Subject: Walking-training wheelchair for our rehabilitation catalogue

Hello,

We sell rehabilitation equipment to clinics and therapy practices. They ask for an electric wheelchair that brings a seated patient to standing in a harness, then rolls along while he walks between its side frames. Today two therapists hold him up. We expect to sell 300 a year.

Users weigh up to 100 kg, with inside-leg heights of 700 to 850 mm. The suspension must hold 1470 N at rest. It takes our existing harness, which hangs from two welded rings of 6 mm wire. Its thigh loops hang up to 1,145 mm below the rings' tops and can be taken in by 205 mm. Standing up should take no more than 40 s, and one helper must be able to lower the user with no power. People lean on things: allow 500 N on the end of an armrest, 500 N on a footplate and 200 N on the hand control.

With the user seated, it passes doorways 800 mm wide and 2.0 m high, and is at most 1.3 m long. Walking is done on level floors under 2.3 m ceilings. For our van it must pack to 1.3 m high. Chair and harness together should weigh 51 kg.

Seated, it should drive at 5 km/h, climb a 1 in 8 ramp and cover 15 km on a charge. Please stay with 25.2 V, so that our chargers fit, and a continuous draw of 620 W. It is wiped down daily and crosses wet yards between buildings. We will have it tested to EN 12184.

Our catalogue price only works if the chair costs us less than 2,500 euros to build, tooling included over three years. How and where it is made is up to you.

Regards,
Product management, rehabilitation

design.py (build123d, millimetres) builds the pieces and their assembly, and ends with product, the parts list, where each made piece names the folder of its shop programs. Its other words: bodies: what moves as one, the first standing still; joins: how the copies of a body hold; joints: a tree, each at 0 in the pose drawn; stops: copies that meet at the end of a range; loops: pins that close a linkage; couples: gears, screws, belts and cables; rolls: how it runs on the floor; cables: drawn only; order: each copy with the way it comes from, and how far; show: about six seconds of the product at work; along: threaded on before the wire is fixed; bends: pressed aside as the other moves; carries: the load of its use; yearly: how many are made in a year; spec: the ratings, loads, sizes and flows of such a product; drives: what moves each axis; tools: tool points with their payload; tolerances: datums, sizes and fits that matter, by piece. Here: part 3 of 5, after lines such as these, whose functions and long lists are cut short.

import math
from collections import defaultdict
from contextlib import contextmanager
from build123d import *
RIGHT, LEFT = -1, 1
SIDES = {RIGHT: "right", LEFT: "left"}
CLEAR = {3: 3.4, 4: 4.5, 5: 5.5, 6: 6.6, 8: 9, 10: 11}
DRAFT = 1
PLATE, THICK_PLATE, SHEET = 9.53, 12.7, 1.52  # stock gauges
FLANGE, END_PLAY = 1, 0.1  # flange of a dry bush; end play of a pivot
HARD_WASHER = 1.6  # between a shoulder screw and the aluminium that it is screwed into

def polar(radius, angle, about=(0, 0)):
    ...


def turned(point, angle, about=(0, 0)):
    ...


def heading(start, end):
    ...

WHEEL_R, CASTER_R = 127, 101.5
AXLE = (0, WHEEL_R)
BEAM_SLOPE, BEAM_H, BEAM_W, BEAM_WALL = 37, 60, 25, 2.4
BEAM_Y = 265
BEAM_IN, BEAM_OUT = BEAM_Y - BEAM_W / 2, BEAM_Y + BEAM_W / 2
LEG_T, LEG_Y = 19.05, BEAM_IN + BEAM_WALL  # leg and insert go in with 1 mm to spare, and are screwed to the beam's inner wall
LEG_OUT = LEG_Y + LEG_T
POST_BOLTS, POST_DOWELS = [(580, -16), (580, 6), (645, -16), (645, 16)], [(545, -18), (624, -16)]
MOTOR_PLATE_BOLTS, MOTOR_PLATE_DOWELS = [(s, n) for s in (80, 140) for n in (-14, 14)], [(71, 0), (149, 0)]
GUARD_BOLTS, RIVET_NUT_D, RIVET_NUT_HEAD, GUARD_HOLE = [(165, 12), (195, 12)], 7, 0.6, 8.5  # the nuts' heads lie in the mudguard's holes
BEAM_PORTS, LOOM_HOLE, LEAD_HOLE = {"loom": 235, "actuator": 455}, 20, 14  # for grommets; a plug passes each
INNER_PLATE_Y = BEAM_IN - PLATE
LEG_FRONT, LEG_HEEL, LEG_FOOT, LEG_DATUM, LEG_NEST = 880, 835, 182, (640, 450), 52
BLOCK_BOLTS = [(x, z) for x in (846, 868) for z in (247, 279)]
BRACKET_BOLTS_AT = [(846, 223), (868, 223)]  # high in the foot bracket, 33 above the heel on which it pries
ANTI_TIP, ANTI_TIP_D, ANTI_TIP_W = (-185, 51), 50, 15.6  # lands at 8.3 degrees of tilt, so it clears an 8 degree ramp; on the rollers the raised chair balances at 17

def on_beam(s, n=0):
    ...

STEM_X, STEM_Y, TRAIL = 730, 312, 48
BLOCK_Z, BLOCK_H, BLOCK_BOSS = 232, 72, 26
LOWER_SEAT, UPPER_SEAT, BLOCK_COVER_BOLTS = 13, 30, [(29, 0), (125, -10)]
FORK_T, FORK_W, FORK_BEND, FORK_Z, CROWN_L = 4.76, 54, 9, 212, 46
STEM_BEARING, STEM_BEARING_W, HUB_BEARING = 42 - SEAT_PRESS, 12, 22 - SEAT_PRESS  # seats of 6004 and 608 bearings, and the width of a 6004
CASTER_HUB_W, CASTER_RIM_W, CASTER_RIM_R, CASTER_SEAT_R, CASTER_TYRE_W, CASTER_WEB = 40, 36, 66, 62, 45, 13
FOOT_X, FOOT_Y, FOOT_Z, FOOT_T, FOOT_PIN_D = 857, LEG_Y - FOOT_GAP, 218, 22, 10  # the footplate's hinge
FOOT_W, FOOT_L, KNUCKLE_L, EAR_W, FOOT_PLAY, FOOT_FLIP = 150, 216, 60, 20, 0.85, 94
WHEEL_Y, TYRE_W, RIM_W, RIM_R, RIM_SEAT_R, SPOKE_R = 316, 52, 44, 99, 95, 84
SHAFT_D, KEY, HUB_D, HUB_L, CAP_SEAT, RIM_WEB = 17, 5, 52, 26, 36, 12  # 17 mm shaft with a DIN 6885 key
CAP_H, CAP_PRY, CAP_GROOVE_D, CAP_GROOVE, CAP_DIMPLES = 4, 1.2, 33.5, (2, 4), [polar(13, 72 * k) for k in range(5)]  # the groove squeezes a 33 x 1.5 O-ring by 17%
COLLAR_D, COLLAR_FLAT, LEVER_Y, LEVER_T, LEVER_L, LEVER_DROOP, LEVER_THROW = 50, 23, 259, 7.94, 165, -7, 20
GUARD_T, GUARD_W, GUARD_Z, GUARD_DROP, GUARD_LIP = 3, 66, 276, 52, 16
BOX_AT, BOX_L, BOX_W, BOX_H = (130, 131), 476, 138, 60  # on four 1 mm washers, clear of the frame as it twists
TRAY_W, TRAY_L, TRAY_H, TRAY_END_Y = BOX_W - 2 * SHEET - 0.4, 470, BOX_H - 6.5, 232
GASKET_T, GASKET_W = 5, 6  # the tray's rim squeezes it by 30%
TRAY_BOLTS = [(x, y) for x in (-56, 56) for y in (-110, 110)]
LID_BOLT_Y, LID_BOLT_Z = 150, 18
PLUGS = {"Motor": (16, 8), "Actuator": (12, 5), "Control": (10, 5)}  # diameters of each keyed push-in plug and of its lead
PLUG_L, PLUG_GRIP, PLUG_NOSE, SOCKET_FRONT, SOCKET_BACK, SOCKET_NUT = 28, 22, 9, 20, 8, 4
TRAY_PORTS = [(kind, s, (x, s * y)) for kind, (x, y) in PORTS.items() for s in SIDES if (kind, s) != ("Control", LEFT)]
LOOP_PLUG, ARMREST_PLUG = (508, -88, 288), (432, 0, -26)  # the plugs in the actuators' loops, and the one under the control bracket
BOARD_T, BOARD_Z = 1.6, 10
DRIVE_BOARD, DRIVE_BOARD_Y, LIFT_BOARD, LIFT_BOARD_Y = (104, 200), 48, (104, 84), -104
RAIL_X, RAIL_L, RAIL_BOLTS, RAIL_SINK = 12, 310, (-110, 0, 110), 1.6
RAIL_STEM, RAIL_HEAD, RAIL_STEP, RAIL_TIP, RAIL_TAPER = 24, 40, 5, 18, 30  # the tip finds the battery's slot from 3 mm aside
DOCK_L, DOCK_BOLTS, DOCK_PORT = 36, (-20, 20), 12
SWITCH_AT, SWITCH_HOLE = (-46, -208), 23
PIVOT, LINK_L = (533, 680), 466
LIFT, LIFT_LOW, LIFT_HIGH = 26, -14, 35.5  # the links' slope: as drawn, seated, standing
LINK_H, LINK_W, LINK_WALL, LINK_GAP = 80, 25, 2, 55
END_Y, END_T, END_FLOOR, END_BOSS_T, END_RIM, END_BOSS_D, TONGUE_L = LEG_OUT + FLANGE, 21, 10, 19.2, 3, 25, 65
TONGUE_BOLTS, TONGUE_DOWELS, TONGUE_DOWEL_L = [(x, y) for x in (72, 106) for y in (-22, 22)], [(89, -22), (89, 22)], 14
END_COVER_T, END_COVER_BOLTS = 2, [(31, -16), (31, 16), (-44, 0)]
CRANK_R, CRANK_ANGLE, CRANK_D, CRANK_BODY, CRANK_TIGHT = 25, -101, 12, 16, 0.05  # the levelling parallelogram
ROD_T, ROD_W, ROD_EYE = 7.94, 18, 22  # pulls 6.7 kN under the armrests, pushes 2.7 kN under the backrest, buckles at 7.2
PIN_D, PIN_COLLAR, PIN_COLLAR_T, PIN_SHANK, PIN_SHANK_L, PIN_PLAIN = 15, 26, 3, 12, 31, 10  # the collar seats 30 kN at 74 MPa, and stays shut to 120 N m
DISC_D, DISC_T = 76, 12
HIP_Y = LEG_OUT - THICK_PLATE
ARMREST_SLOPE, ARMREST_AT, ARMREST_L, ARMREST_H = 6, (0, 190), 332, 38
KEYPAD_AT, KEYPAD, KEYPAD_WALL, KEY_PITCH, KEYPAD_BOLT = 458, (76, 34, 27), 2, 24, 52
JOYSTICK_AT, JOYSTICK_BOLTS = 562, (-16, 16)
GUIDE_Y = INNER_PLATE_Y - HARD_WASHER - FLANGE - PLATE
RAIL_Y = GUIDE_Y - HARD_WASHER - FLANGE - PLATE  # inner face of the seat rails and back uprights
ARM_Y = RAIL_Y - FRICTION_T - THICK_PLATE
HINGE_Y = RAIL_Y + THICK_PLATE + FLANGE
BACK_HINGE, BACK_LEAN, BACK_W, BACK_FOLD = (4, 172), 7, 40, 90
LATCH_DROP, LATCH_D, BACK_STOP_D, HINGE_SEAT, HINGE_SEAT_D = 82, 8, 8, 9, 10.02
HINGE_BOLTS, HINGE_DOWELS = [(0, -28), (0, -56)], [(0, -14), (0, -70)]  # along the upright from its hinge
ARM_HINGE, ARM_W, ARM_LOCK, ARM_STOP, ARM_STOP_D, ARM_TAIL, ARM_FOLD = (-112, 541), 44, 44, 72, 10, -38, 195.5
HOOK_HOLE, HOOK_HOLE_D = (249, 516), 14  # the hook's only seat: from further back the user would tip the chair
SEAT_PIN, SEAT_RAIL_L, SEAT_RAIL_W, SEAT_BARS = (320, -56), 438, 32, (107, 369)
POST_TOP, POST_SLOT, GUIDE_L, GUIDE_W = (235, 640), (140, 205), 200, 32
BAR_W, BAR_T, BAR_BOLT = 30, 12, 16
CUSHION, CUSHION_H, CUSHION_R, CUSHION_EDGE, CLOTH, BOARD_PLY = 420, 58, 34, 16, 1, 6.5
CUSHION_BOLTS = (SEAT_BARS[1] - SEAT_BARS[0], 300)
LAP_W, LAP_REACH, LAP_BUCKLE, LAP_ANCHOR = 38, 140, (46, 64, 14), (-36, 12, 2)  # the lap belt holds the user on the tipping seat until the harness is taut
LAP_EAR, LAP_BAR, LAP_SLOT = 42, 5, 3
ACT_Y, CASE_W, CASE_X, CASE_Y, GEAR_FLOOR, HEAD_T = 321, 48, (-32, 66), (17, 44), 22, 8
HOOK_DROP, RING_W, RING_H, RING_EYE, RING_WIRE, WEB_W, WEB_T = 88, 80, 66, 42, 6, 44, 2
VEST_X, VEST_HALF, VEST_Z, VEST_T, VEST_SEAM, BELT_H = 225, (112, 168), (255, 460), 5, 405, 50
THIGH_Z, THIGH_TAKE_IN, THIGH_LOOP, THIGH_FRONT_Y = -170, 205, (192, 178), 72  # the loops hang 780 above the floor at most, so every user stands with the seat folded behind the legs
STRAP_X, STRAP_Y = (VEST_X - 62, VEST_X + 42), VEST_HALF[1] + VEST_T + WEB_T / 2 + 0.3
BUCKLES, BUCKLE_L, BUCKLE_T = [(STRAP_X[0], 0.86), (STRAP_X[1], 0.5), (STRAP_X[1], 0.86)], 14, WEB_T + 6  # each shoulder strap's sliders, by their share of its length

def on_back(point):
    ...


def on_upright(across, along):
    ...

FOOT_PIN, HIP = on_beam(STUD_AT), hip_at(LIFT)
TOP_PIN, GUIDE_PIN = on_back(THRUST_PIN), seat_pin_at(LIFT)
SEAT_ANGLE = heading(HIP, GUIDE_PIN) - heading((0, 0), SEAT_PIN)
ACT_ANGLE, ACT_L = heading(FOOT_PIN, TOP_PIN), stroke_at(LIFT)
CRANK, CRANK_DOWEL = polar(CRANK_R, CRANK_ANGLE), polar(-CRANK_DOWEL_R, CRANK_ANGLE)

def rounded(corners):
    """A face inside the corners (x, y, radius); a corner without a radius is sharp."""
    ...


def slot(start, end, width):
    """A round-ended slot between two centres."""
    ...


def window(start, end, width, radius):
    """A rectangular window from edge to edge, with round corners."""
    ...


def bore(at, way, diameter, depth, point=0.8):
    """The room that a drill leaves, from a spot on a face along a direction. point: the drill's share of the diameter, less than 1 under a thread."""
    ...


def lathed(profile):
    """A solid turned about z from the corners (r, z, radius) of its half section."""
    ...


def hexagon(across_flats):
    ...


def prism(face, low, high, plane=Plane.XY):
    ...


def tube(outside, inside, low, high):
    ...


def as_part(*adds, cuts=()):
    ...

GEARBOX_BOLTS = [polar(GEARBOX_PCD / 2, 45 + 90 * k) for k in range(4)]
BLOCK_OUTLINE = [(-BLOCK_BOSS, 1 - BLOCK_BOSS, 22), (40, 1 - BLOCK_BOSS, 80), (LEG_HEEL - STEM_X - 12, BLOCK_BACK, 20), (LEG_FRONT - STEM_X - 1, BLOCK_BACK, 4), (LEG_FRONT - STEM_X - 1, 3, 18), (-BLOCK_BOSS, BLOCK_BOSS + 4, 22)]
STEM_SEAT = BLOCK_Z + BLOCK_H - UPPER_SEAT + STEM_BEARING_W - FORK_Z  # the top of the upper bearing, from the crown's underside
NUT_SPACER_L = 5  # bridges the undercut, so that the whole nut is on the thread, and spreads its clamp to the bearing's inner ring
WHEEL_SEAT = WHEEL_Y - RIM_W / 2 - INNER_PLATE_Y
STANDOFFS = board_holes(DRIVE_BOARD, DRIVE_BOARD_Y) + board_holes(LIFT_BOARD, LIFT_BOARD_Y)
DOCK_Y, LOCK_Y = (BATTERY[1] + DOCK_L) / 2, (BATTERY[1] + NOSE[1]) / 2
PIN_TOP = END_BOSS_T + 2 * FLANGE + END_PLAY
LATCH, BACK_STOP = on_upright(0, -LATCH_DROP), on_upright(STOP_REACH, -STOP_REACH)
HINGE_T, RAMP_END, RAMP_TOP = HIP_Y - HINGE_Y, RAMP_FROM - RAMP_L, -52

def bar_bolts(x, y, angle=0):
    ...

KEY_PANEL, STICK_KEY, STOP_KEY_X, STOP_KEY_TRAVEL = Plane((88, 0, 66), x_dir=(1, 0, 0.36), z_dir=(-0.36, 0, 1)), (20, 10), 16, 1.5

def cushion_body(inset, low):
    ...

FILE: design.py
def make_cushion_cover():
    with BuildPart() as cover:
        add(cushion_body(0, 0))
        add(cushion_body(CLOTH, -1), mode=Mode.SUBTRACT)
    return cover.part


LAP_Y, LAP_TOP, LAP_FOOT = CUSHION_BOLTS[1] / 2, SEAT_PIN[1] + BAR_T / 2 + CUSHION_H, SEAT_PIN[1] - BAR_T / 2


def webbing_eye(width, high):
    """The section of a webbing's end, closed round a bar of that size."""
    with BuildSketch() as eye:
        RectangleRounded(width + 2 * WEB_T, high + 2 * WEB_T, WEB_T)
        Rectangle(width, high, mode=Mode.SUBTRACT)
    return eye.sketch


def lap_belt(side):
    """Bought; about the hip pivot. It comes up behind the cushion, so that it pulls from the hip sitting or standing, and lies there shortened."""
    end, rear, board = SEAT_BARS[0] + LAP_ANCHOR[0], (sum(SEAT_BARS) - CUSHION) / 2, LAP_FOOT + BAR_T
    with BuildPart() as belt:
        with BuildSketch(Plane.XZ.offset(-LAP_Y)):
            add(rounded([(end, LAP_FOOT), (rear, board), (rear, LAP_TOP, CUSHION_EDGE), (LAP_REACH, LAP_TOP), (LAP_REACH, LAP_TOP + WEB_T), (rear - WEB_T, LAP_TOP + WEB_T, CUSHION_EDGE + WEB_T),
                         (rear - WEB_T, board - WEB_T, WEB_T), (end, LAP_FOOT - WEB_T)]))
            with Locations((end + LAP_BAR / 2, LAP_FOOT - LAP_ANCHOR[2] / 2)):
                add(webbing_eye(LAP_BAR, LAP_ANCHOR[2]))
        extrude(amount=LAP_W / 2, both=True)
        with BuildSketch(Plane.YZ.offset(LAP_REACH)):
            add(window((LAP_EAR - LAP_BAR, LAP_TOP + WEB_T / 2), (LAP_Y, LAP_TOP + WEB_T / 2), WEB_T, 0))
            with Locations((LAP_EAR - LAP_BAR / 2, LAP_TOP + WEB_T + LAP_BAR / 2)):
                add(webbing_eye(LAP_BAR, LAP_BAR))
        extrude(amount=-LAP_W)
        if side == RIGHT:
            mirror(about=Plane.XZ, mode=Mode.REPLACE)
    return belt.part


def make_lap_belt_right():
    return lap_belt(RIGHT)


def make_lap_belt_left():
    return lap_belt(LEFT)


def make_lap_buckle():
    """Bought; it lies on z = 0, with an ear for each half of the belt."""
    with BuildPart() as buckle:
        with BuildSketch():
            RectangleRounded(*LAP_BUCKLE[:2], 8)
        extrude(amount=LAP_BUCKLE[2])
        fillet(buckle.faces().sort_by(Axis.Z)[-1].edges(), 4)
        with BuildSketch(Plane.XY.offset(LAP_BUCKLE[2])):  # the sunk release button
            RectangleRounded(26, 26, 4)
        extrude(amount=-1, mode=Mode.SUBTRACT)
        with BuildSketch(Plane.XY.offset(WEB_T)):
            RectangleRounded(LAP_BUCKLE[0], 2 * LAP_EAR, 3)
            with GridLocations(0, 2 * (LAP_EAR - LAP_BAR) - LAP_SLOT, 1, 2):
                Rectangle(LAP_W + 1, LAP_SLOT, mode=Mode.SUBTRACT)
        extrude(amount=LAP_BAR)
    return buckle.part


def make_lap_anchor():
    """Bought: the belt's steel end, about its screw."""
    back, front, thick = LAP_ANCHOR
    with BuildPart() as anchor:
        with BuildSketch():
            add(rounded([(back, -LAP_W / 2 - 7, 4), (front, -front, 8), (front, front, 8), (back, LAP_W / 2 + 7, 4)]))
            Circle(CLEAR[6] / 2, mode=Mode.SUBTRACT)
            add(window((back + LAP_BAR, 0), (back + LAP_BAR + LAP_SLOT, 0), LAP_W + 1, 0), mode=Mode.SUBTRACT)
        extrude(amount=-thick)
    return anchor.part


# ---------------------------------------------------------------- hooks and harness (bought)
HOOK_Y = ARM_Y + THICK_PLATE / 2
HOOK_AT = turned(HOOK_HOLE, 0, ARM_HINGE)
HOOK_BOWL, HOOK_WIRE, HOOK_JAW, GATE_PIVOT, GATE_SWING = 13, 8, 25, -41.55, 28
HOOK_SWING = [-213.7, 14]  # forward and back, until the clevis meets the arm
UNHOOK_SLOPE, UNHOOK_TRAVEL = 57, 1200  # the way in which the harness is lifted off


def wire_along(path, diameter):
    return Solid.sweep(Face(Wire.make_circle(diameter / 2, Plane(path @ 0, z_dir=path % 0))), path)


def make_harness_hook():
    """A clevis hook about its pin; the bowl opens forward."""
    gap, low, neck = THICK_PLATE / 2 + FLANGE + END_PLAY, HOOK_BOWL - HOOK_DROP, -30
    with BuildLine(Plane.XZ) as shank:
        Line((-HOOK_BOWL, neck - 4), (-HOOK_BOWL, low))
        CenterArc((0, low), HOOK_BOWL, 180, 180)
    with BuildPart() as hook:
        add(prism(rounded([(-11, neck - 7, 3), (11, neck - 7, 3), (11, 11, 11), (-11, 11, 11)]), -HOOK_JAW / 2, HOOK_JAW / 2, Plane.XZ))
        add(prism(window((0, neck), (0, GATE_PIVOT + 2.55), 2 * HOOK_BOWL + 10, 2), -5, 5, Plane.XZ))
        add(wire_along(shank.wire(), HOOK_WIRE))
        add([prism(window((0, neck), (0, 20), 30, 0), -gap, gap, Plane.XZ), bore((0, -20, 0), (0, 1, 0), 12.1, 40)], mode=Mode.SUBTRACT)
    return hook.part


def make_hook_gate():
    """The sprung gate that closes the bowl."""
    return as_part(lathed([(0, HOOK_BOWL - HOOK_DROP + 0.3), (2.5, HOOK_BOWL - HOOK_DROP + 0.3, 2), (2.5, GATE_PIVOT + 2.5, 2.45), (0, GATE_PIVOT + 2.5)]))


RING_TOP = HOOK_AT[1] - HOOK_DROP + (HOOK_WIRE + RING_WIRE) / 2 + 0.05
RING_BAR = RING_TOP - RING_EYE - RING_H + 7


def make_harness_ring():
    """A welded delta ring in the plane y = 0, its bar on z = 0, with an eye across its top."""
    delta = Plane.XZ * rounded([(-RING_W / 2, 0, 7), (RING_W / 2, 0, 7), (0, RING_H, 7)])
    eye = Plane.YZ * slot((0, RING_TOP - RING_BAR - RING_EYE + 9), (0, RING_TOP - RING_BAR - 9), 18)
    return as_part(wire_along(delta.outer_wire(), RING_WIRE), wire_along(eye.outer_wire(), RING_WIRE))


def across_strap(start, end, share=0, across=(1, 0, 0)):
    """The frame at a share of a strap's length: z along it, x across it."""
    run = Vector(end) - Vector(start)
    return Location(Plane(Vector(start) + run * share, x_dir=Vector(across) - run * (run.dot(Vector(across)) / run.dot(run)), z_dir=run))


def webbing(start, end, width=WEB_W, across=(1, 0, 0)):
    return across_strap(start, end, 0, across) * prism(window((-width / 2, 0), (width / 2, 0), WEB_T, 0), 0, math.dist(start, end))


def shoulder_strap(side, x):
    """From the ring down to the vest's flank."""
    return (HOOK_AT[0], side * (HOOK_Y + math.copysign(0.6, x - VEST_X)), RING_BAR - 16), (x, side * STRAP_Y, VEST_Z[1] - 2)


def make_harness_buckle():
    """The slider that sets a strap's length."""
    with BuildPart() as buckle:
        with BuildSketch():
            RectangleRounded(WEB_W + 8, BUCKLE_T, 3)
            Rectangle(WEB_W + 0.1, WEB_T + 0.1, mode=Mode.SUBTRACT)
        extrude(amount=BUCKLE_L)
    return buckle.part


def vest_band(grow, thickness, low, high):
    a, b = VEST_HALF[0] + grow, VEST_HALF[1] + grow
    ring = window((VEST_X - a - thickness, 0), (VEST_X + a + thickness, 0), 2 * (b + thickness), 70 + grow + thickness) - window((VEST_X - a, 0), (VEST_X + a, 0), 2 * b, 70 + grow)
    return prism(ring.face(), low, high)


def make_harness_vest():
    """The padded grey vest, cut low under the chin."""
    with BuildPart() as vest:
        add(vest_band(0, VEST_T, *VEST_Z))
        add(vest_band(VEST_T - 2, 3, VEST_SEAM, VEST_SEAM + 4), mode=Mode.SUBTRACT)  # quilting seam
        add(prism(rounded([(-95, VEST_Z[1] + 1), (-40, VEST_Z[1] - 110, 30), (40, VEST_Z[1] - 110, 30), (95, VEST_Z[1] + 1)]), VEST_X, 2 * VEST_X, Plane.YZ), mode=Mode.SUBTRACT)
    return vest.part

def make_harness_straps():
    """Black webbing sewn into one: two belts, and a front and a rear strap to each ring."""
    with BuildPart() as straps:
        add([vest_band(VEST_T, 2 * WEB_T, z, z + BELT_H) for z in (VEST_Z[0], VEST_Z[0] + 85)])
        for s in SIDES:
            add(prism(slot((s * HOOK_Y, RING_BAR), (s * HOOK_Y, RING_BAR - 24), RING_WIRE + 0.2 + 2 * WEB_T), HOOK_AT[0] - WEB_W / 2, HOOK_AT[0] + WEB_W / 2, Plane.YZ))
            for x in STRAP_X:
                add(webbing(*shoulder_strap(s, x)))
                add(webbing((x, s * STRAP_Y, VEST_Z[1] + 4), (x, s * STRAP_Y, VEST_Z[0] + 10), WEB_W - 4))
        add([bore((0, s * HOOK_Y, RING_BAR), (1, 0, 0), RING_WIRE + 0.2, 2 * VEST_X) for s in SIDES], mode=Mode.SUBTRACT)
    return straps.part


DROP_X, DROP_Y = (centre + half + VEST_T + 2 * WEB_T + BUCKLE_T / 2 for centre, half in zip((VEST_X, 0), VEST_HALF))
DROP_TOP = VEST_Z[0] + BUCKLE_L + 2
DROPS = [((x, s * y, DROP_TOP), (x, s * y, THIGH_Z + 10), across) for s in SIDES for x, y, across in ((DROP_X, THIGH_FRONT_Y, (0, 1, 0)), (VEST_X + 10, DROP_Y, (1, 0, 0)))]


def make_thigh_straps():
    """Two loops on four straps, which run through buckles on the lower belt. Let right out, their sewn ends and the pull tab between the front pair lie on the buckles."""
    (length, width), front, middle = THIGH_LOOP, DROP_X + WEB_T / 2, DROP_Y + WEB_T / 2 - THIGH_LOOP[1] / 2
    with BuildPart() as straps:
        for top, foot, across in DROPS:
            add([webbing(top, foot, across=across), across_strap(top, foot, 0, across) * prism(window((-WEB_W / 2, 0), (WEB_W / 2, 0), 3 * WEB_T, 0), -8, 0)])
        add(prism(window((DROP_X, -THIGH_FRONT_Y), (DROP_X, THIGH_FRONT_Y), WEB_T, 0), DROP_TOP, DROP_TOP + WEB_W / 2))
        with BuildSketch(Plane.XY.offset(THIGH_Z)):
            with Locations(*[(front - length / 2, s * middle) for s in SIDES]):
                RectangleRounded(length, width, 60)
                RectangleRounded(length - 6, width - 6, 57, mode=Mode.SUBTRACT)
        extrude(amount=BELT_H)
    return straps.part


# ---------------------------------------------------------------- standard parts
HEADS = {"ISO4762": {3: (5.5, 3), 4: (7, 4), 5: (8.5, 5), 6: (10, 6), 8: (13, 8)}, "ISO7380": {3: (5.7, 1.65), 4: (7.6, 2.2), 5: (9.5, 2.75), 6: (10.5, 3.3), 8: (14, 4.4), 10: (17.5, 5.5)}, "ISO10642": {3: (6.72, 1.86), 5: (11.2, 3.1), 6: (13.44, 3.72)}}
KEYS = {3: 2, 4: 2.5, 5: 3, 6: 4, 8: 5, 10: 6}
SHOULDER_THREADS = {10: (8, 13), 12: (10, 16)}  # size and length


def screw(standard, d, length):
    (head, high), r = HEADS[standard][d], d / 2
    top = {"ISO4762": [(r, 0), (head / 2, 0), (head / 2, high * 0.9), (head * 0.45, high), (0, high)], "ISO10642": [(r, -high), (head / 2, 0), (0, 0)],
           "ISO7380": [(r, 0), (head / 2, 0), (head / 2, high * 0.15), (head * 0.45, high * 0.45, 0), (head * 0.34, high * 0.8), (head * 0.22, high), (0, high)]}[standard]
    return as_part(lathed([(0, -length), (r * 0.8, -length), (r, r * 0.2 - length), *top]), cuts=[prism(hexagon(KEYS[d] + (standard == "ISO4762") * 0.5), top[-1][1] - high * 0.55, high + 1)])


def set_screw(d, length):
    return as_part(lathed([(0, -length), (d * 0.32, -length), (d / 2, d * 0.18 - length), (d / 2, 0), (0, 0)]), cuts=[prism(hexagon(d / 2), -d * 0.45, 0)])


def tapping_screw(d, length):
    return as_part(lathed([(0, -length), (0.3, -length), (d / 2, d * 0.8 - length), (d / 2, 0), (d * 0.95, 0), (d * 0.95, d * 0.48), (d * 0.62, d * 0.82), (0, d * 0.82)]))


def lock_nut(d, across_flats, high):
    return as_part(prism(hexagon(across_flats), 0, high * 0.74), tube(across_flats * 0.9, 0, 0, high), cuts=[tube(d, 0, 0, high)])


def shoulder_screw(d, shoulder):
    """ISO 7379; z = 0 is the shoulder's end."""
    (size, thread), head, top = SHOULDER_THREADS[d], d / 2 + 3, shoulder + d / 2 + 2
    body = lathed([(0, -thread), (size / 2 - 0.7, -thread), (size / 2, 0.7 - thread), (size / 2, 0), (d / 2 - 0.01, 0), (d / 2 - 0.01, shoulder), (head, shoulder), (head, top - 0.6), (head - 0.6, top), (0, top)])
    return as_part(body, cuts=[prism(hexagon(d / 2), top - 0.42 * d, top)])


def bush(inside, outside, length, flange):
    """Flanged PTFE-lined bush; the flange's underside is z = 0."""
    wall = (outside - inside) / 2
    return as_part(lathed([(inside / 2, wall - length), (outside / 2 - 0.2, wall - length), (outside / 2, wall + 0.6 - length), (outside / 2, 0), (flange / 2, 0), (flange / 2, wall), (inside / 2, wall)]))


def dowel(d, length):
    r = d / 2 + 0.006  # m6
    return as_part(lathed([(0, 0), (d * 0.45, 0), (r, d * 0.1), (r, length - d * 0.1), (d * 0.45, length), (0, length)]))


def bearing_ring(inside, outside, width, outer):
    parting = inside + 0.32 * (outside - inside)
    return as_part(tube(outside, parting + 0.1, 0, width) - tube(outside - 0.32 * (outside - inside), 0, 0, 0.3) - tube(outside - 0.32 * (outside - inside), 0, width - 0.3, width) if outer else tube(parting, inside, 0, width))


def clinch_nut(d, shank, body):
    return as_part(lathed([(d / 2, -0.9), (shank / 2, -0.9), (shank / 2, 0), (body / 2, 0), (body / 2, 2), (d / 2, 2)]))


def make_rivet_nut():
    """M5, as set in the beam's wall; the fold behind the wall is left out"""
    r = RIVET_NUT_D / 2
    return as_part(lathed([(2.8, RIVET_NUT_HEAD), (3.95, RIVET_NUT_HEAD), (3.95, 0), (r, 0), (r, -11.5), (r - 0.4, -11.9), (2.5, -11.9), (2.5, -6.4), (2.8, -6.4)]))


def make_tee_nut():
    return as_part(lathed([(3, -5.7), (4, -5.7), (4, 0), (9.5, 0), (9.5, 1.3), (3, 1.3)]))


def make_latch_body():
    """Short index plunger, M16 x 1.5; the hexagon seats on z = 0."""
    return as_part(tube(16, 0, 1 - THICK_PLATE, 0), prism(hexagon(19), 0, 8), cuts=[tube(LATCH_D + 0.1, 0, -THICK_PLATE, 8)])


LATCH_THROW = 8


def make_latch_pin():
    tip = -THICK_PLATE - LATCH_THROW + 0.3
    return as_part(lathed([(0, tip), (3.2, tip), (LATCH_D / 2 - 0.02, tip + 1), (LATCH_D / 2 - 0.02, 8), (7, 8), (7, 18, 3), (11, 23), (11, 29, 3), (0, 29)]))


# ---------------------------------------------------------------- catalogue units
PARALLEL_KEY_B = 5  # width
PARALLEL_KEY_H = 5  # height
PARALLEL_KEY_L = 20  # length over the round ends
PARALLEL_KEY_CHAMFER = 0.3  # chamfer of the long edges


def make_parallel_key_key():
    with BuildPart() as key:
        with BuildSketch():
            SlotOverall(PARALLEL_KEY_L, PARALLEL_KEY_B)
        extrude(amount=PARALLEL_KEY_H)
        chamfer(key.faces().sort_by(Axis.Z)[0].edges() + key.faces().sort_by(Axis.Z)[-1].edges(), PARALLEL_KEY_CHAMFER)
    return key.part


def grommet(hole, inside, panel, flange):
    """With a tapered lip, so that it goes into a closed tube from outside; the panel's outer face lies on z = 0."""
    r, rim, low = hole / 2, hole / 2 + 2, -panel - flange
    return as_part(lathed([(inside / 2, flange), (rim, flange, 0.6), (rim, 0), (r, 0), (r, -panel), (r + 1.2, -panel), (r - 0.5, low), (inside / 2, low)]))


def plug_nose(kind, low, high):
    """Its flat keys the plug."""
    d = PLUGS[kind][0] - 3
    return prism((Face(Wire.make_circle(d / 2)) - window((0.4 * d, 0), (d, 0), d, 0)).face(), low, high)


def overmould(kind, way):
    """The ribbed grip and strain relief on a lead's end; the mating face is z = 0."""
    r, cable = (d / 2 for d in PLUGS[kind])
    grip = [point for z in (5, 9, 13) for point in ((r, z), (r - 0.5, z + 1), (r, z + 2))]
    return lathed([(x, way * z) for x, z in [(0, 0), (r, 0), *grip, (r, PLUG_L - 10), (cable + 1, PLUG_L), (cable, PLUG_L), (cable, PLUG_GRIP), (0, PLUG_GRIP)]])


def plug(kind):
    return as_part(overmould(kind, 1), plug_nose(kind, -PLUG_NOSE, 0))


def lead_socket(kind):
    return as_part(overmould(kind, -1), cuts=[plug_nose(kind, -PLUG_NOSE - 0.5, 0)])


def panel_socket(kind):
    """Its sealing flange lies on z = 0."""
    r = PLUGS[kind][0] / 2
    body = lathed([(0, -SOCKET_BACK), (r - 0.6, -SOCKET_BACK), (r, 0.6 - SOCKET_BACK), (r, 0), (r + 2.5, 0), (r + 2.5, 2.5), (r, 2.5), (r, SOCKET_FRONT), (0, SOCKET_FRONT)])
    return as_part(body, cuts=[plug_nose(kind, SOCKET_FRONT - PLUG_NOSE - 0.5, SOCKET_FRONT)])


def socket_nut(kind):
    d = PLUGS[kind][0]
    return as_part(prism(hexagon(d + 3), 0, SOCKET_NUT), cuts=[tube(d, 0, 0, SOCKET_NUT)])


DETENT_PIN_D = 8  # pin diameter
DETENT_PIN_GRIP = 27  # grip length, shoulder to ball: upright, friction washer and arm
DETENT_PIN_TIP = 8.5  # length past the grip
DETENT_PIN_SHOULDER = 12  # shoulder diameter
DETENT_PIN_ST = 2.5  # shoulder thickness
DETENT_PIN_TAB = 9  # height of the flattened end above the shoulder
DETENT_PIN_TT = 4  # thickness of the flattened end
DETENT_PIN_EYE = 2.8  # hole for the ring
DETENT_PIN_WIRE = 1.8  # ring wire
DETENT_PIN_RING = 25  # ring, outer diameter


def make_detent_pin_pin():
    """Its sprung ball, which stands 0.65 proud behind the arm and holds 25 N, is drawn pressed in"""
    up, down = (Align.CENTER, Align.CENTER, Align.MIN), (Align.CENTER, Align.CENTER, Align.MAX)
    with BuildPart() as pin:
        Cylinder(DETENT_PIN_D / 2, DETENT_PIN_ST + DETENT_PIN_TAB, align=up)
        fillet(pin.edges().sort_by(Axis.Z)[-1], 0.8)
        with Locations((DETENT_PIN_TT / 2 + DETENT_PIN_D, 0, DETENT_PIN_ST), (-DETENT_PIN_TT / 2 - DETENT_PIN_D, 0, DETENT_PIN_ST)):  # flats at the end
            Box(2 * DETENT_PIN_D, 2 * DETENT_PIN_D, DETENT_PIN_TAB, align=up, mode=Mode.SUBTRACT)
        with Locations(Location((0, 0, DETENT_PIN_ST + DETENT_PIN_TAB - DETENT_PIN_EYE / 2 - 1.5), (0, 90, 0))):
            Cylinder(DETENT_PIN_EYE / 2, 2 * DETENT_PIN_D, mode=Mode.SUBTRACT)
        Cylinder(DETENT_PIN_SHOULDER / 2, DETENT_PIN_ST, align=up)
        chamfer(pin.edges().filter_by(GeomType.CIRCLE).group_by(SortBy.RADIUS)[-1], 0.3)
        Cylinder(DETENT_PIN_D / 2, DETENT_PIN_GRIP + DETENT_PIN_TIP, align=down)
        chamfer(pin.edges().sort_by(Axis.Z)[0], 0.15 * DETENT_PIN_D)
    return pin.part


def make_detent_pin_ring():
    with BuildPart() as ring:
        middle = DETENT_PIN_ST + DETENT_PIN_TAB - DETENT_PIN_EYE / 2 - 1.5 + (DETENT_PIN_RING - DETENT_PIN_WIRE) / 2
        with Locations(Location((0, 0, middle), (90, 0, 0))):
            Torus((DETENT_PIN_RING - DETENT_PIN_WIRE) / 2, DETENT_PIN_WIRE / 2)
    return ring.part


P_CLIP_D = 5  # diameter of the cable, pipe or hose that it holds
P_CLIP_W = 12  # width of the steel band
P_CLIP_T = 0.8  # thickness of the band
P_CLIP_LINER = 1.5  # thickness of the rubber under the band
P_CLIP_BEND = 1.5  # inner radius of the upper leg's bend
P_CLIP_HOLE = 5.3  # screw hole
P_CLIP_HX = 11.5  # from the bundle's axis to the screw
P_CLIP_END = 17.5  # from the bundle's axis to the legs' end
P_CLIP_RUN = 3.62  # straight rubber on the lower leg
P_CLIP_ARC = 272  # how far the rubber goes round the loop
P_CLIP_WIDE = 14.4  # width over the rubber


def make_p_clip_band():
    r, b = P_CLIP_D / 2 + P_CLIP_LINER + P_CLIP_T / 2, P_CLIP_BEND + P_CLIP_T / 2  # to the middle of the band: the loop, the upper leg's bend
    zl, zu = r + P_CLIP_T / 2, 1.5 * P_CLIP_T + 0.2
    fall = math.asin((zl - zu - b) / (r + b))
    xb = (r + b) * math.cos(fall)
    deg = math.degrees(fall)
    with BuildPart() as band:
        with BuildLine(Plane.XZ) as path:
            Line((P_CLIP_END, P_CLIP_T / 2), (0, P_CLIP_T / 2))
            CenterArc((0, zl), r, -90, -270 - deg)
            CenterArc((xb, zu + b), b, 180 - deg, 90 + deg)
            Line((xb, zu), (P_CLIP_END, zu))
        with BuildSketch(Plane(origin=(P_CLIP_END, 0, P_CLIP_T / 2), x_dir=(0, 1, 0), z_dir=(-1, 0, 0))):
            Rectangle(P_CLIP_W, P_CLIP_T)
        sweep(path=path.line)
        with Locations((P_CLIP_HX, 0)):
            Cylinder(P_CLIP_HOLE / 2, 10, mode=Mode.SUBTRACT)
        fillet(band.edges().filter_by(Axis.Z).group_by(Axis.X)[-1], 0.4 * P_CLIP_W)  # the legs' rounded ends
    return band.part


def make_p_clip_liner():
    r = P_CLIP_D / 2 + P_CLIP_LINER  # the band's inside
    zl = r + P_CLIP_T
    with BuildPart() as liner:
        with BuildSketch(Plane.YZ) as channel:  # a channel that grips the band's edges
            with Locations((0, (P_CLIP_T + P_CLIP_LINER - 0.8) / 2)):
                Rectangle(P_CLIP_WIDE, P_CLIP_T + P_CLIP_LINER + 0.8)
            with Locations((0, P_CLIP_T / 2)):
                Rectangle(P_CLIP_W + 0.1, P_CLIP_T + 0.1, mode=Mode.SUBTRACT)
            with Locations((0, -0.5)):
                Rectangle(P_CLIP_W - 4, 1.2, mode=Mode.SUBTRACT)
        extrude(amount=P_CLIP_RUN)
        revolve(channel.sketch, axis=Axis((0, 0, zl), (0, 1, 0)), revolution_arc=P_CLIP_ARC)
        split(bisect_by=Plane.XY)  # the screw presses the lips flat on the face below
    return liner.part


FOOT_SPRING, ARM_SPRING = (20, 10.2, 0.8, 1.35), (25, 12.2, 0.7, 1.6)  # DIN 2093: outside, inside, thickness, height unloaded


def disc_spring(outside, inside, thickness, height):
    with BuildPart() as disc:
        with BuildSketch(Plane.XZ):
            Polygon((outside / 2, 0), (outside / 2, thickness), (inside / 2, height), (inside / 2, height - thickness), align=None)
            fillet(vertices(), 0.12 * thickness)
        revolve(axis=Axis.Z)
    return disc.part


PANEL_PUSH_BUTTON_BARREL = 12  # barrel thread, major diameter
PANEL_PUSH_BUTTON_HEAD = 14  # head diameter
PANEL_PUSH_BUTTON_HEAD_H = 1.5  # head height
PANEL_PUSH_BUTTON_BUTTON = 9  # button diameter
PANEL_PUSH_BUTTON_RAISE = 2  # how far the button stands above the head
PANEL_PUSH_BUTTON_TRAVEL = 1.5  # button travel
PANEL_PUSH_BUTTON_THREAD_L = 12  # threaded length behind the panel's front
PANEL_PUSH_BUTTON_DEPTH = 18  # depth behind the panel's front, without the tabs
PANEL_PUSH_BUTTON_TABS = [[-2.5, 0], [2.5, 0]]  # tabs' places, x and y
PANEL_PUSH_BUTTON_TAB_L = 5  # tab length
PANEL_PUSH_BUTTON_NUT = 14  # nut across flats
PANEL_PUSH_BUTTON_PANEL = 2  # panel thickness for which the nut is drawn
PANEL_PUSH_BUTTON_RING = []  # diameter of the light ring, on lit sizes


def make_panel_push_button_body():
    with BuildPart() as body:
        with Locations((0, 0, PANEL_PUSH_BUTTON_HEAD_H / 2)):
            Cylinder(PANEL_PUSH_BUTTON_HEAD / 2, PANEL_PUSH_BUTTON_HEAD_H)
        chamfer(body.edges().sort_by(Axis.Z)[-1], 0.8)
        with Locations((0, 0, -PANEL_PUSH_BUTTON_THREAD_L / 2)):
            Cylinder(PANEL_PUSH_BUTTON_BARREL / 2, PANEL_PUSH_BUTTON_THREAD_L)
        with Locations((0, 0, -PANEL_PUSH_BUTTON_DEPTH / 2)):
            Cylinder(PANEL_PUSH_BUTTON_BARREL / 2 - 1, PANEL_PUSH_BUTTON_DEPTH)  # plastic switch block
        with Locations(*[(x, y, -PANEL_PUSH_BUTTON_DEPTH - PANEL_PUSH_BUTTON_TAB_L / 2) for x, y in PANEL_PUSH_BUTTON_TABS]):
            Box(0.5, 2.2 if PANEL_PUSH_BUTTON_BARREL < 14 else 2.8, PANEL_PUSH_BUTTON_TAB_L)
        with Locations(*[Location((x, y, -PANEL_PUSH_BUTTON_DEPTH - PANEL_PUSH_BUTTON_TAB_L + 2), (0, 90, 0)) for x, y in PANEL_PUSH_BUTTON_TABS]):
            Cylinder(0.6, 1, mode=Mode.SUBTRACT)
        for ring in PANEL_PUSH_BUTTON_RING:  # light ring round the button
            with Locations((0, 0, PANEL_PUSH_BUTTON_HEAD_H)):
                Cylinder(ring / 2, 0.5, mode=Mode.SUBTRACT)
        with Locations((0, 0, PANEL_PUSH_BUTTON_HEAD_H - 2.6 - PANEL_PUSH_BUTTON_TRAVEL)):
            Cylinder(PANEL_PUSH_BUTTON_BUTTON / 2 + 0.1, 9, align=(Align.CENTER, Align.CENTER, Align.MIN), mode=Mode.SUBTRACT)
    return body.part


def make_panel_push_button_button():
    with BuildPart() as button:
        with Locations((0, 0, PANEL_PUSH_BUTTON_HEAD_H - 2.5)):
            Cylinder(PANEL_PUSH_BUTTON_BUTTON / 2, 2.5 + PANEL_PUSH_BUTTON_RAISE, align=(Align.CENTER, Align.CENTER, Align.MIN))
        fillet(button.edges().sort_by(Axis.Z)[-1], 0.25)
    return button.part


def make_panel_push_button_nut():
    with BuildPart() as nut:
        with BuildSketch(Plane.XY.offset(-PANEL_PUSH_BUTTON_PANEL)):
            RegularPolygon(PANEL_PUSH_BUTTON_NUT / 2, 6, major_radius=False)
            Circle(PANEL_PUSH_BUTTON_BARREL / 2 + 0.04, mode=Mode.SUBTRACT)
        extrude(amount=-3)
    return nut.part


# ---------------------------------------------------------------- assembly, in the order in which it is put together
# Every screw and pivot pin without a lock nut is set with medium threadlocker; gears and lead screws are greased.
PLACES, BODIES, JOINS, ORDER, NAMED = defaultdict(list), defaultdict(list, base=[]), [], [], {}
BENCH = [ORDER]


def copy_of(piece, place, body):
    PLACES[piece].append(place)
    BODIES[body].append(name := f"{piece}-{len(PLACES[piece])}")
    NAMED.setdefault((piece, body), name)
    return name


def direction(place, local=(0, 0, 1)):
    return [round(v, 5) for v in (place * Pos(*local)).position - place.position]


def fit(piece, place, body, way=None, travel=60, join=None, **words):
    """One copy, one step: it comes from way, or along its own z. join: (other copy, kind)."""
    name = copy_of(piece, place, body)
    BENCH[-1].append({"put": [name], **(words or {"from": way or direction(place), "travel": travel})})
    if join:
        JOINS.append([name, *join])
    return name


def fit_unit(parts, way, travel=60, **words):
    """The parts of one bought unit, in one step."""
    names = [copy_of(*part) for part in parts]
    BENCH[-1].append({"put": names, **(words or {"from": way, "travel": travel})})
    return names


@contextmanager
def built_aside(name, way, travel):
    BENCH.append(steps := [])
    yield
    BENCH.pop()
    ORDER.append({"group": name, "steps": steps})
    BENCH[-1].append({"put": ["@" + name], "from": way, "travel": travel})


def axial(side, at, y, out=True, angle=0):
    """At (x, z), y from the middle; its z points out of the chair or into it, and its x at the angle."""
    x, z = polar(1, angle)
    return Location(Plane((at[0], side * y, at[1]), x_dir=(x, 0, z), z_dir=(0, side if out else -side, 0)))


def flat(side, y, thickness, at=(0, 0), angle=0):
    """A plate from y to y + thickness, drawn as seen from the right."""
    return axial(side, at, y + thickness * (side == LEFT), side == RIGHT, angle)


def facing(place, at, way):
    return place * Location(Plane(at, z_dir=way))


def in_plane(angle):
    return [polar(1, angle)[0], 0, polar(1, angle)[1]]


def fit_pressed(piece, place, body, seats, way=None, travel=60):
    name = fit(piece, place, body, way, travel)
    JOINS.extend([name, seat, "press"] for seat in seats)


def fit_bearing(size, place, way, inner_body, outer_body, seat):
    inner, outer = fit_unit([(f"Bearing {size} inner", place, inner_body), (f"Bearing {size} outer", place, outer_body)], way)
    JOINS.append([outer, seat, "press"])
    return inner


ABOVE, BELOW = [0, 0, 1], [0, 0, -1]
BOX = Pos(on_beam(*BOX_AT)[0], 0, on_beam(*BOX_AT)[1]) * Rot(0, -BEAM_SLOPE, 0)
ACTUATOR = {s: Pos(FOOT_PIN[0], s * ACT_Y, FOOT_PIN[1]) * Rot(90, 0, 0) * Rot(0, 0, ACT_ANGLE - 90) for s in SIDES}
ARMREST = {s: Pos(on_back(ARMREST_AT)[0], s * (HIP_Y + THICK_PLATE / 2), on_back(ARMREST_AT)[1]) * Rot(0, -ARMREST_SLOPE, 0) for s in SIDES}
SEAT = Pos(HIP[0], 0, HIP[1]) * Rot(0, -SEAT_ANGLE, 0)
BACKREST = Pos(on_back(BACK_HINGE)[0], 0, on_back(BACK_HINGE)[1]) * Rot(0, 90 - BACK_LEAN, 0)  # x down the upright, z forward
DRIVE_UNITS = {s: axial(s, AXLE, INNER_PLATE_Y, True, BEAM_SLOPE + 180 * (s == LEFT)) for s in SIDES}
LIFT_KEYS = {key: ARMREST[RIGHT] * Pos(KEYPAD_AT + way * KEY_PITCH / 2, 0, KEYPAD[2]) for key, way in (("down key", -1), ("up key", 1))}
JOYSTICK = ARMREST[RIGHT] * Pos(JOYSTICK_AT, 0, 0)
STOP_KEY = JOYSTICK * Location(KEY_PANEL) * Pos(STOP_KEY_X, 0, 0)
BOX_SOCKETS = {(kind, s): facing(BOX, (*at, 0), (0, 0, -1)) for kind, s, at in TRAY_PORTS}


def at_beam(side, along, across, y):
    x, z = on_beam(along, across)
    return Vector(x, side * y, z)


LOOP_CORNER = (BEAM_PORTS["actuator"], LOOP_PLUG[1], BEAM_Y)
LEAD_PLUGS = {("Actuator", s): Location(Plane(at_beam(s, *LOOP_PLUG), z_dir=at_beam(s, *LOOP_PLUG) - at_beam(s, *LOOP_CORNER))) for s in SIDES}
LEAD_PLUGS["Control", RIGHT] = facing(ARMREST[RIGHT], ARMREST_PLUG, (1, 0, 0))


def fit_lead_plug(kind, s, body):
    """Where an actuator or the joystick comes off the loom."""
    place = LEAD_PLUGS[kind, s]
    fit_unit([(f"{kind} lead socket", place, body), (f"{kind} lead plug", place, body)], BELOW, 30)


def side_frame(s):
    side, into = SIDES[s], [0, -s, 0]
    beam = fit(f"Side beam {side}", axial(s, AXLE, BEAM_Y, s == RIGHT, BEAM_SLOPE), "base", ABOVE)
    fit("Loom grommet", axial(s, on_beam(BEAM_PORTS["loom"]), BEAM_IN, False), "base", join=(beam, "snap"))
    under = on_beam(BEAM_PORTS["actuator"], -BEAM_H / 2)
    fit("Lead grommet", Location(Plane((under[0], s * BEAM_Y, under[1]), z_dir=in_plane(BEAM_SLOPE - 90))), "base", join=(beam, "snap"))
    for p in GUARD_BOLTS:
        fit("Rivet nut", axial(s, on_beam(*p), BEAM_OUT), "base", join=(beam, "crimp"))
    with built_aside(f"front leg {side}", in_plane(BEAM_SLOPE), 170):
        leg = fit("Front leg", flat(s, LEG_Y, LEG_T, LEG_DATUM, -LEG_NEST), "base")
        disc = fit("Pivot disc", axial(s, PIVOT, LEG_Y, False, CRANK_ANGLE), "base")
        fit_pressed("Dowel 8x24", axial(s, turned(CRANK_DOWEL, 0, PIVOT), LEG_Y - DISC_T), "base", (leg, disc), into)
        fit_pressed("Link crank pin", axial(s, turned(CRANK, 0, PIVOT), END_Y + END_FLOOR), "base", (leg, disc))
        fit("Pivot pin", axial(s, PIVOT, LEG_OUT), "base")
    insert = fit("Beam insert", flat(s, LEG_Y, LEG_T, AXLE, BEAM_SLOPE), "base", in_plane(BEAM_SLOPE + 180), 170)
    for seat, centres in ((leg, POST_DOWELS), (insert, MOTOR_PLATE_DOWELS)):
        for p in centres:
            fit_pressed("Dowel 8x24", axial(s, on_beam(*p), INNER_PLATE_Y), "base", [seat], into)
    fit("Seat post", flat(s, INNER_PLATE_Y, PLATE, AXLE, BEAM_SLOPE), "base", into)
    fit("Motor plate", flat(s, INNER_PLATE_Y, PLATE, AXLE, BEAM_SLOPE), "base", into)
    for p in POST_BOLTS + MOTOR_PLATE_BOLTS:
        fit("Screw M8x30", axial(s, on_beam(*p), INNER_PLATE_Y, False), "base")
    fit("Actuator stud", axial(s, FOOT_PIN, LEG_OUT), "base")
    fit("Screw M10x50", axial(s, FOOT_PIN, INNER_PLATE_Y, False), "base")
    fit("Beam reflector", Location(Plane((on_beam(345, BEAM_H / 2)[0], s * BEAM_Y, on_beam(345, BEAM_H / 2)[1]), in_plane(BEAM_SLOPE), in_plane(BEAM_SLOPE + 90))), "base", join=(beam, "glue"))


def rear_wheel(s):
    side, out, into, wheel = SIDES[s], [0, s, 0], [0, -s, 0], f"wheel {SIDES[s]}"
    unit = DRIVE_UNITS[s]
    hub = unit * Pos(0, 0, WHEEL_SEAT)
    collar = axial(s, AXLE, INNER_PLATE_Y, True, LEVER_DROOP)
    fit_unit([(n, unit, "base") for n in ("Gear housing", "Motor can", "Motor stator", "Brake coil", "Brake cap")] + [("Output bearing", unit * Pos(0, 0, z), "base") for z in (-14, WHEEL_SEAT - 15)]
             + [("Output shaft", unit, wheel), ("Motor rotor", unit, f"rotor {side}"), ("Clutch collar", collar, f"clutch {side}")], into, 100)
    for p in GEARBOX_BOLTS:
        fit("Screw M6x20", axial(s, on_beam(*p), BEAM_IN), "base")
    lever = flat(s, LEVER_Y, LEVER_T, AXLE, LEVER_DROOP)
    fit("Freewheel lever", lever, f"clutch {side}", out, 80)
    fit("Set screw M4x8", facing(lever, (0, -COLLAR_D / 2 - 8, LEVER_T / 2), (0, -1, 0)), f"clutch {side}", travel=20)
    roller = axial(s, ANTI_TIP, INNER_PLATE_Y, False)
    fit("Washer M8", roller, "base")
    fit("Anti-tip roller", roller * Pos(0, 0, HARD_WASHER + 0.2), f"roller {side}")
    fit("Shoulder screw 10x16", roller * Pos(0, 0, HARD_WASHER), "base")
    fit(f"Mudguard {side}", Pos(0, s * BEAM_OUT, GUARD_Z - GUARD_DROP) * Rot(s * DRAFT, 0, 0), "base", out)
    for p in GUARD_BOLTS:
        fit("Guard sleeve", axial(s, on_beam(*p), BEAM_OUT + RIVET_NUT_HEAD), "base", travel=20)  # it takes the screw's preload off the plastic
        fit("Washer M5 large", axial(s, on_beam(*p), BEAM_OUT + GUARD_T), "base", travel=20)
        fit("Screw M5x16", axial(s, on_beam(*p), BEAM_OUT + GUARD_T + 1.2), "base", travel=20)
    fit("Wheel key", unit * Pos(SHAFT_D / 2 - 3, 0, WHEEL_SEAT + 13) * Rot(0, 90, 0), wheel, travel=10)
    with built_aside(f"rear wheel {side}", out, 80):
        rim = fit("Rear rim", hub, wheel)
        fit("Wheel hub", hub, wheel, join=(rim, "press"))
        fit("Rear tyre", hub * Pos(0, 0, RIM_W / 2), wheel, join=(rim, "snap"))  # warmed and pushed over the lip on a cone
    fit("Hub washer", hub * Pos(0, 0, HUB_L), wheel)
    fit("Lock nut M10", hub * Pos(0, 0, HUB_L + 4), wheel)
    with built_aside(f"hub cap {side}", out, 30):
        cap = fit("Hub cap", hub * Pos(0, 0, RIM_W), wheel)
        fit_pressed("Cap O-ring", hub * Pos(0, 0, RIM_W - sum(CAP_GROOVE) / 2), wheel, (cap, rim), into, 20)


def caster(s):
    side, out, fork, wheel = SIDES[s], [0, s, 0], f"fork {SIDES[s]}", f"caster {SIDES[s]}"
    stem, hub = Pos(STEM_X, s * STEM_Y, 0), axial(s, (STEM_X + TRAIL, CASTER_R), STEM_Y)
    bracket = Pos(FOOT_X, s * FOOT_Y, FOOT_Z) * Rot(0, 0, 180 * (s == LEFT))
    with built_aside(f"footplate {side}", [0, -s, 0], 8):
        knuckle = fit("Foot bracket", bracket, "base")
        fit("Footplate", bracket, f"footplate {side}")
        for x in SIDES:  # each is pressed 0.5 flat, 590 N: they drag 1.3 N m, which keeps the raised plate up against 6 N at its tip
            fit("Disc spring", facing(bracket, (x * (KNUCKLE_L / 2 + FOOT_SPRING[3]), 0, 0), (-x, 0, 0)), "base", ABOVE)
        fit("Footplate pin", facing(bracket, (-50, 0, 0), (1, 0, 0)), "base", travel=130, join=(knuckle, "press"))
    for p in BRACKET_BOLTS_AT:
        fit("Screw M8x30", axial(s, p, LEG_OUT), "base")
    with built_aside(f"caster {side}", out, 80):
        block = fit(f"Caster block {side}", stem * Pos(0, 0, BLOCK_Z), "base")
        fit_bearing("6004", stem * Pos(0, 0, BLOCK_Z + LOWER_SEAT - STEM_BEARING_W), BELOW, fork, "base", block)
        fit("Stem spacer", stem * Pos(0, 0, BLOCK_Z + LOWER_SEAT), fork)
        fit_bearing("6004", stem * Pos(0, 0, BLOCK_Z + BLOCK_H - UPPER_SEAT), ABOVE, fork, "base", block)
        fit("Crown spacer", stem * Pos(0, 0, FORK_Z + FORK_T), fork, BELOW)
        fit("Caster fork", stem * Pos(0, 0, FORK_Z), fork, BELOW)
        fit("Caster stem", stem * Pos(0, 0, FORK_Z), fork, BELOW, 220)
        fit("Nut spacer", stem * Pos(0, 0, FORK_Z + STEM_SEAT), fork)
        fit("Lock nut M10", stem * Pos(0, 0, FORK_Z + STEM_SEAT + NUT_SPACER_L), fork)
        fit("Block cover", flat_on_block(s), "base", ABOVE)
        for x, y in BLOCK_COVER_BOLTS:
            fit("Screw M3x8", stem * Pos(x, s * y, BLOCK_Z + BLOCK_H + END_COVER_T), "base")
        (x0, y0, _), (x1, y1, _) = BLOCK_OUTLINE[-1], BLOCK_OUTLINE[-2]
        face = Plane(((x0 + x1) / 2 + STEM_X, s * ((y0 + y1) / 2 + STEM_Y), BLOCK_Z + BLOCK_H / 2 - 4), (x1 - x0, s * (y1 - y0), 0), (y0 - y1, s * (x1 - x0), 0))
        fit("Block reflector", Location(face), "base", join=(block, "glue"))
    for p in BLOCK_BOLTS:
        fit("Screw M8x35", axial(s, p, LEG_Y, False), "base")
    with built_aside(f"caster wheel {side}", [0.6, 0, -0.8], 130):
        rim = fit("Caster rim", hub, wheel)
        fit("Caster tyre", hub, wheel, join=(rim, "snap"))  # pushed on likewise
        fit_bearing("608", hub * Pos(0, 0, -CASTER_HUB_W / 2), [0, -s, 0], fork, wheel, rim)
        fit("Hub spacer", hub * Pos(0, 0, 7 - CASTER_HUB_W / 2), fork)
        fit_bearing("608", hub * Pos(0, 0, CASTER_HUB_W / 2 - 7), out, fork, wheel, rim)
        fit("Axle spacer", hub * Pos(0, 0, CASTER_HUB_W / 2), fork)
        fit("Axle spacer", hub * Pos(0, 0, -FORK_W / 2), fork, [0, -s, 0])
    fit("Screw M8x80", hub * Pos(0, 0, FORK_W / 2 + FORK_T), fork, travel=90)
    fit("Lock nut M8", hub * Rot(180, 0, 0) * Pos(0, 0, FORK_W / 2 + FORK_T), fork)


def flat_on_block(s):
    top = Pos(STEM_X, s * STEM_Y, BLOCK_Z + BLOCK_H)
    return top if s == LEFT else top * Pos(0, 0, END_COVER_T) * Rot(180, 0, 0)

def controller_box():
    up, down = direction(BOX), direction(BOX, (0, 0, -1))
    for p in TRAY_BOLTS:
        fit("Nylon washer M5", BOX * Pos(*p, -1), "base")
    with built_aside("tray", up, 80):
        tray = fit("Box tray", BOX, "base")
        for s in SIDES:  # ends and rim are TIG-welded tight, from outside
            fit("Tray end", BOX * Location(Plane((0, s * (TRAY_END_Y - SHEET), 0), (-s, 0, 0), (0, s, 0))), "base", join=(tray, "weld"))
        fit("Tray rim", BOX * Pos(0, 0, TRAY_H), "base", join=(tray, "weld"))
        for p in STANDOFFS:
            fit("Standoff M3", BOX * Pos(*p, 0), "base", down, join=(tray, "press"))
        for x in SIDES:
            for y in (-LID_BOLT_Y, LID_BOLT_Y):
                fit("Clinch nut M4", facing(BOX, (x * (TRAY_W / 2 - SHEET), y, LID_BOLT_Z), (-x, 0, 0)), "base", travel=8, join=(tray, "press"))
        sockets = {}
        for (kind, s), place in BOX_SOCKETS.items():
            sockets[kind, s] = fit(f"{kind} socket", place, "base")
            fit(f"{kind} socket nut", place * Pos(0, 0, -SHEET - SOCKET_NUT), "base", up)
    for p in TRAY_BOLTS:
        fit("Screw M5x10", BOX * Pos(*p, SHEET), "base")
    fit("Drive board", BOX * Pos(0, DRIVE_BOARD_Y, BOARD_Z), "base")
    fit("Lift board", BOX * Pos(0, LIFT_BOARD_Y, BOARD_Z), "base")
    for p in STANDOFFS:
        fit("Screw M3x6", BOX * Pos(*p, BOARD_Z + BOARD_T), "base")
    top = BOX * Pos(RAIL_X, 0, BOX_H)
    with built_aside("lid", up, 70):
        lid = fit("Box lid", BOX, "base")
        for y in RAIL_BOLTS:
            fit("Clinch nut M5", facing(top, (0, y, -SHEET), (0, 0, -1)), "base", join=(lid, "press"))
        fit("Lid gasket", BOX * Pos(0, 0, BOX_H - SHEET - GASKET_T), "base", down, join=(lid, "glue"))
        fit("Battery rail", top, "base")
        for y in RAIL_BOLTS:
            fit("Countersunk screw M5x12", top * Pos(0, y, 2 * RAIL_STEP - RAIL_SINK), "base")
        fit_unit([("Battery dock", top * Pos(0, DOCK_Y, 0), "base"), ("Battery bolt", top * Pos(0, LOCK_Y, 0), "battery bolt")], up)
        for x in DOCK_BOLTS:
            fit("Screw M5x10", facing(top, (x, DOCK_Y, -SHEET), (0, 0, -1)), "base")
        fit("Main switch", BOX * Pos(*SWITCH_AT, BOX_H), "base", join=(lid, "snap"))
    for x in SIDES:
        for y in (-LID_BOLT_Y, LID_BOLT_Y):
            fit("Screw M4x6", facing(BOX, (x * BOX_W / 2, y, LID_BOLT_Z), (x, 0, 0)), "base")
    for (kind, s), place in BOX_SOCKETS.items():
        fit(f"{kind} plug", place * Pos(0, 0, SOCKET_FRONT), "base", travel=30, join=(sockets[kind, s], "press"))


def fit_guide_pivot(s, at, y, fixed):
    """Washer, shim and shoulder screw of a bushed plate whose inner face is at y; the tapped part lies outside it."""
    fit("Washer M8", axial(s, at, y + PLATE + FLANGE), fixed, in_plane(heading(GUIDE_PIN, POST_TOP) + 90), 30)
    fit("Shim ring 10", axial(s, at, y, False), fixed, travel=15)
    fit("Shoulder screw 10x12", axial(s, at, y + PLATE + FLANGE, False), fixed, travel=40)


def seat_and_hip():
    """Built on the bench round the hip bar, and lowered between the side frames."""
    fit("Hip bar", axial(LEFT, HIP, 0), "hip")
    for s in SIDES:
        with built_aside(f"seat rail {SIDES[s]}", [0, s, 0], 80):
            rail = fit("Seat rail", flat(s, RAIL_Y, PLATE, HIP, SEAT_ANGLE), "seat")
            fit("Bush 25x28", axial(s, HIP, RAIL_Y, False), "seat", join=(rail, "press"))
            fit("Bush 10x12x9", axial(s, GUIDE_PIN, RAIL_Y + PLATE), "seat", join=(rail, "press"))
        if s == RIGHT:
            for x in SEAT_BARS:
                fit("Cushion bar", SEAT * Pos(x, 0, SEAT_PIN[1]), "seat", [0, 1, 0])
        for x in SEAT_BARS:
            for p in bar_bolts(x, SEAT_PIN[1]):
                fit("Screw M6x25", axial(s, turned(p, SEAT_ANGLE, HIP), RAIL_Y + PLATE), "seat")
        fit("Hip spacer", axial(s, HIP, RAIL_Y + 10 + END_PLAY / 2), "hip")


def hip_plate(s):
    out, into = [0, s, 0], [0, -s, 0]
    with built_aside(f"hip plate {SIDES[s]}", out, 60):
        plate = fit("Hip plate", flat(s, HIP_Y, THICK_PLATE, HIP), "hip")
        lug = fit("Crank lug", flat(s, HIP_Y - THICK_PLATE, THICK_PLATE, HIP, CRANK_ANGLE), "hip", into)
        fit_pressed("Dowel 8x24", axial(s, on_back(CRANK_DOWEL), LEG_OUT, False), "hip", (plate, lug), out)
        fit_pressed("Hip crank pin", axial(s, on_back(CRANK), END_Y + END_FLOOR), "hip", (plate, lug))
        with built_aside(f"hinge block {SIDES[s]}", into, 30):
            block = fit("Hinge block", flat(s, HINGE_Y, HINGE_T, on_back(BACK_HINGE), BACK_LEAN), "hip")
            fit("Backrest stop pin", axial(s, on_back(BACK_STOP), RAIL_Y + 1), "hip", into, join=(block, "press"))
            for p in HINGE_DOWELS:  # 56 apart, they take the harness's 94 N m as 1.7 kN each; the screws only clamp
                fit_pressed("Dowel 8x24", axial(s, on_back(on_upright(*p)), LEG_OUT, False), "hip", [block], out)
        for p in HINGE_BOLTS:
            fit("Screw M8x30", axial(s, on_back(on_upright(*p)), LEG_OUT), "hip")
        fit("Actuator stud", axial(s, TOP_PIN, LEG_OUT), "hip")
        fit("Screw M10x30", axial(s, TOP_PIN, HIP_Y, False), "hip")
    fit("Pivot pin", axial(s, HIP, LEG_OUT), "hip")


def lift_link(s):
    side, out, link, rod = SIDES[s], [0, s, 0], f"link {SIDES[s]}", f"rod {SIDES[s]}"
    ends = {PIVOT: -LIFT, HIP: 180 - LIFT}
    with built_aside(f"link {side}", out, 50):
        link_tube = fit("Link tube", axial(s, PIVOT, END_Y - LINK_WALL, True, 180 - LIFT), link)
        with built_aside(f"rod {side}", in_plane(-LIFT), 480):
            bar = fit("Levelling rod", flat(s, END_Y + END_FLOOR + FLANGE, ROD_T, turned(CRANK, 0, PIVOT), 180 - LIFT), rod)
            for at in ends:
                fit("Bush 12x14", axial(s, turned(CRANK, 0, at), END_Y + END_FLOOR + FLANGE, False), rod, join=(bar, "press"))
        for at, angle in ends.items():
            place = axial(s, at, END_Y, True, angle)
            end = fit("Link end", place, link, in_plane(angle), 140)
            for x, y in TONGUE_DOWELS:
                fit_pressed("Dowel 8x14", place * Pos(-x, y, END_FLOOR - TONGUE_DOWEL_L), link, (link_tube, end), [0, -s, 0])
            for x, y in TONGUE_BOLTS:
                fit("Screw M6x12", facing(place, (-x, y, -LINK_WALL), (0, 0, -1)), link)
            fit("Bush 15x17", place * Pos(0, 0, PIN_COLLAR_T) * Rot(180, 0, 0), link, join=(end, "press"))
            fit("Bush 15x17", place * Pos(0, 0, END_BOSS_T), link, join=(end, "press"))
    for at, angle in ends.items():
        body = "base" if at == PIVOT else "hip"
        fit("Pivot washer", axial(s, at, LEG_OUT + PIN_TOP), body)
        fit("Screw M6x16", axial(s, at, LEG_OUT + PIN_TOP + HARD_WASHER), body)
        fit("Shim ring 12", axial(s, turned(CRANK, 0, at), END_Y + END_FLOOR + FLANGE + ROD_T + 0.1), body)
        top_out = (at == PIVOT) == (s == RIGHT)
        fit("Link cover", axial(s, at, END_Y + END_T + END_COVER_T * (not top_out), top_out, angle), link, out)
        for p in END_COVER_BOLTS:
            fit("Screw M3x8", axial(s, turned(p, angle, at), END_Y + END_T + END_COVER_T), link)


def seat_guide(s):
    guide = f"guide {SIDES[s]}"
    with built_aside(guide, in_plane(heading(GUIDE_PIN, POST_TOP) + 90), 45):
        bar = fit("Seat guide", flat(s, GUIDE_Y, PLATE, POST_TOP, heading(POST_TOP, GUIDE_PIN)), guide)
        fit("Bush 10x12x9", axial(s, POST_TOP, GUIDE_Y + PLATE), guide, join=(bar, "press"))
    fit_guide_pivot(s, POST_TOP, GUIDE_Y, "base")
    fit_guide_pivot(s, GUIDE_PIN, RAIL_Y, guide)
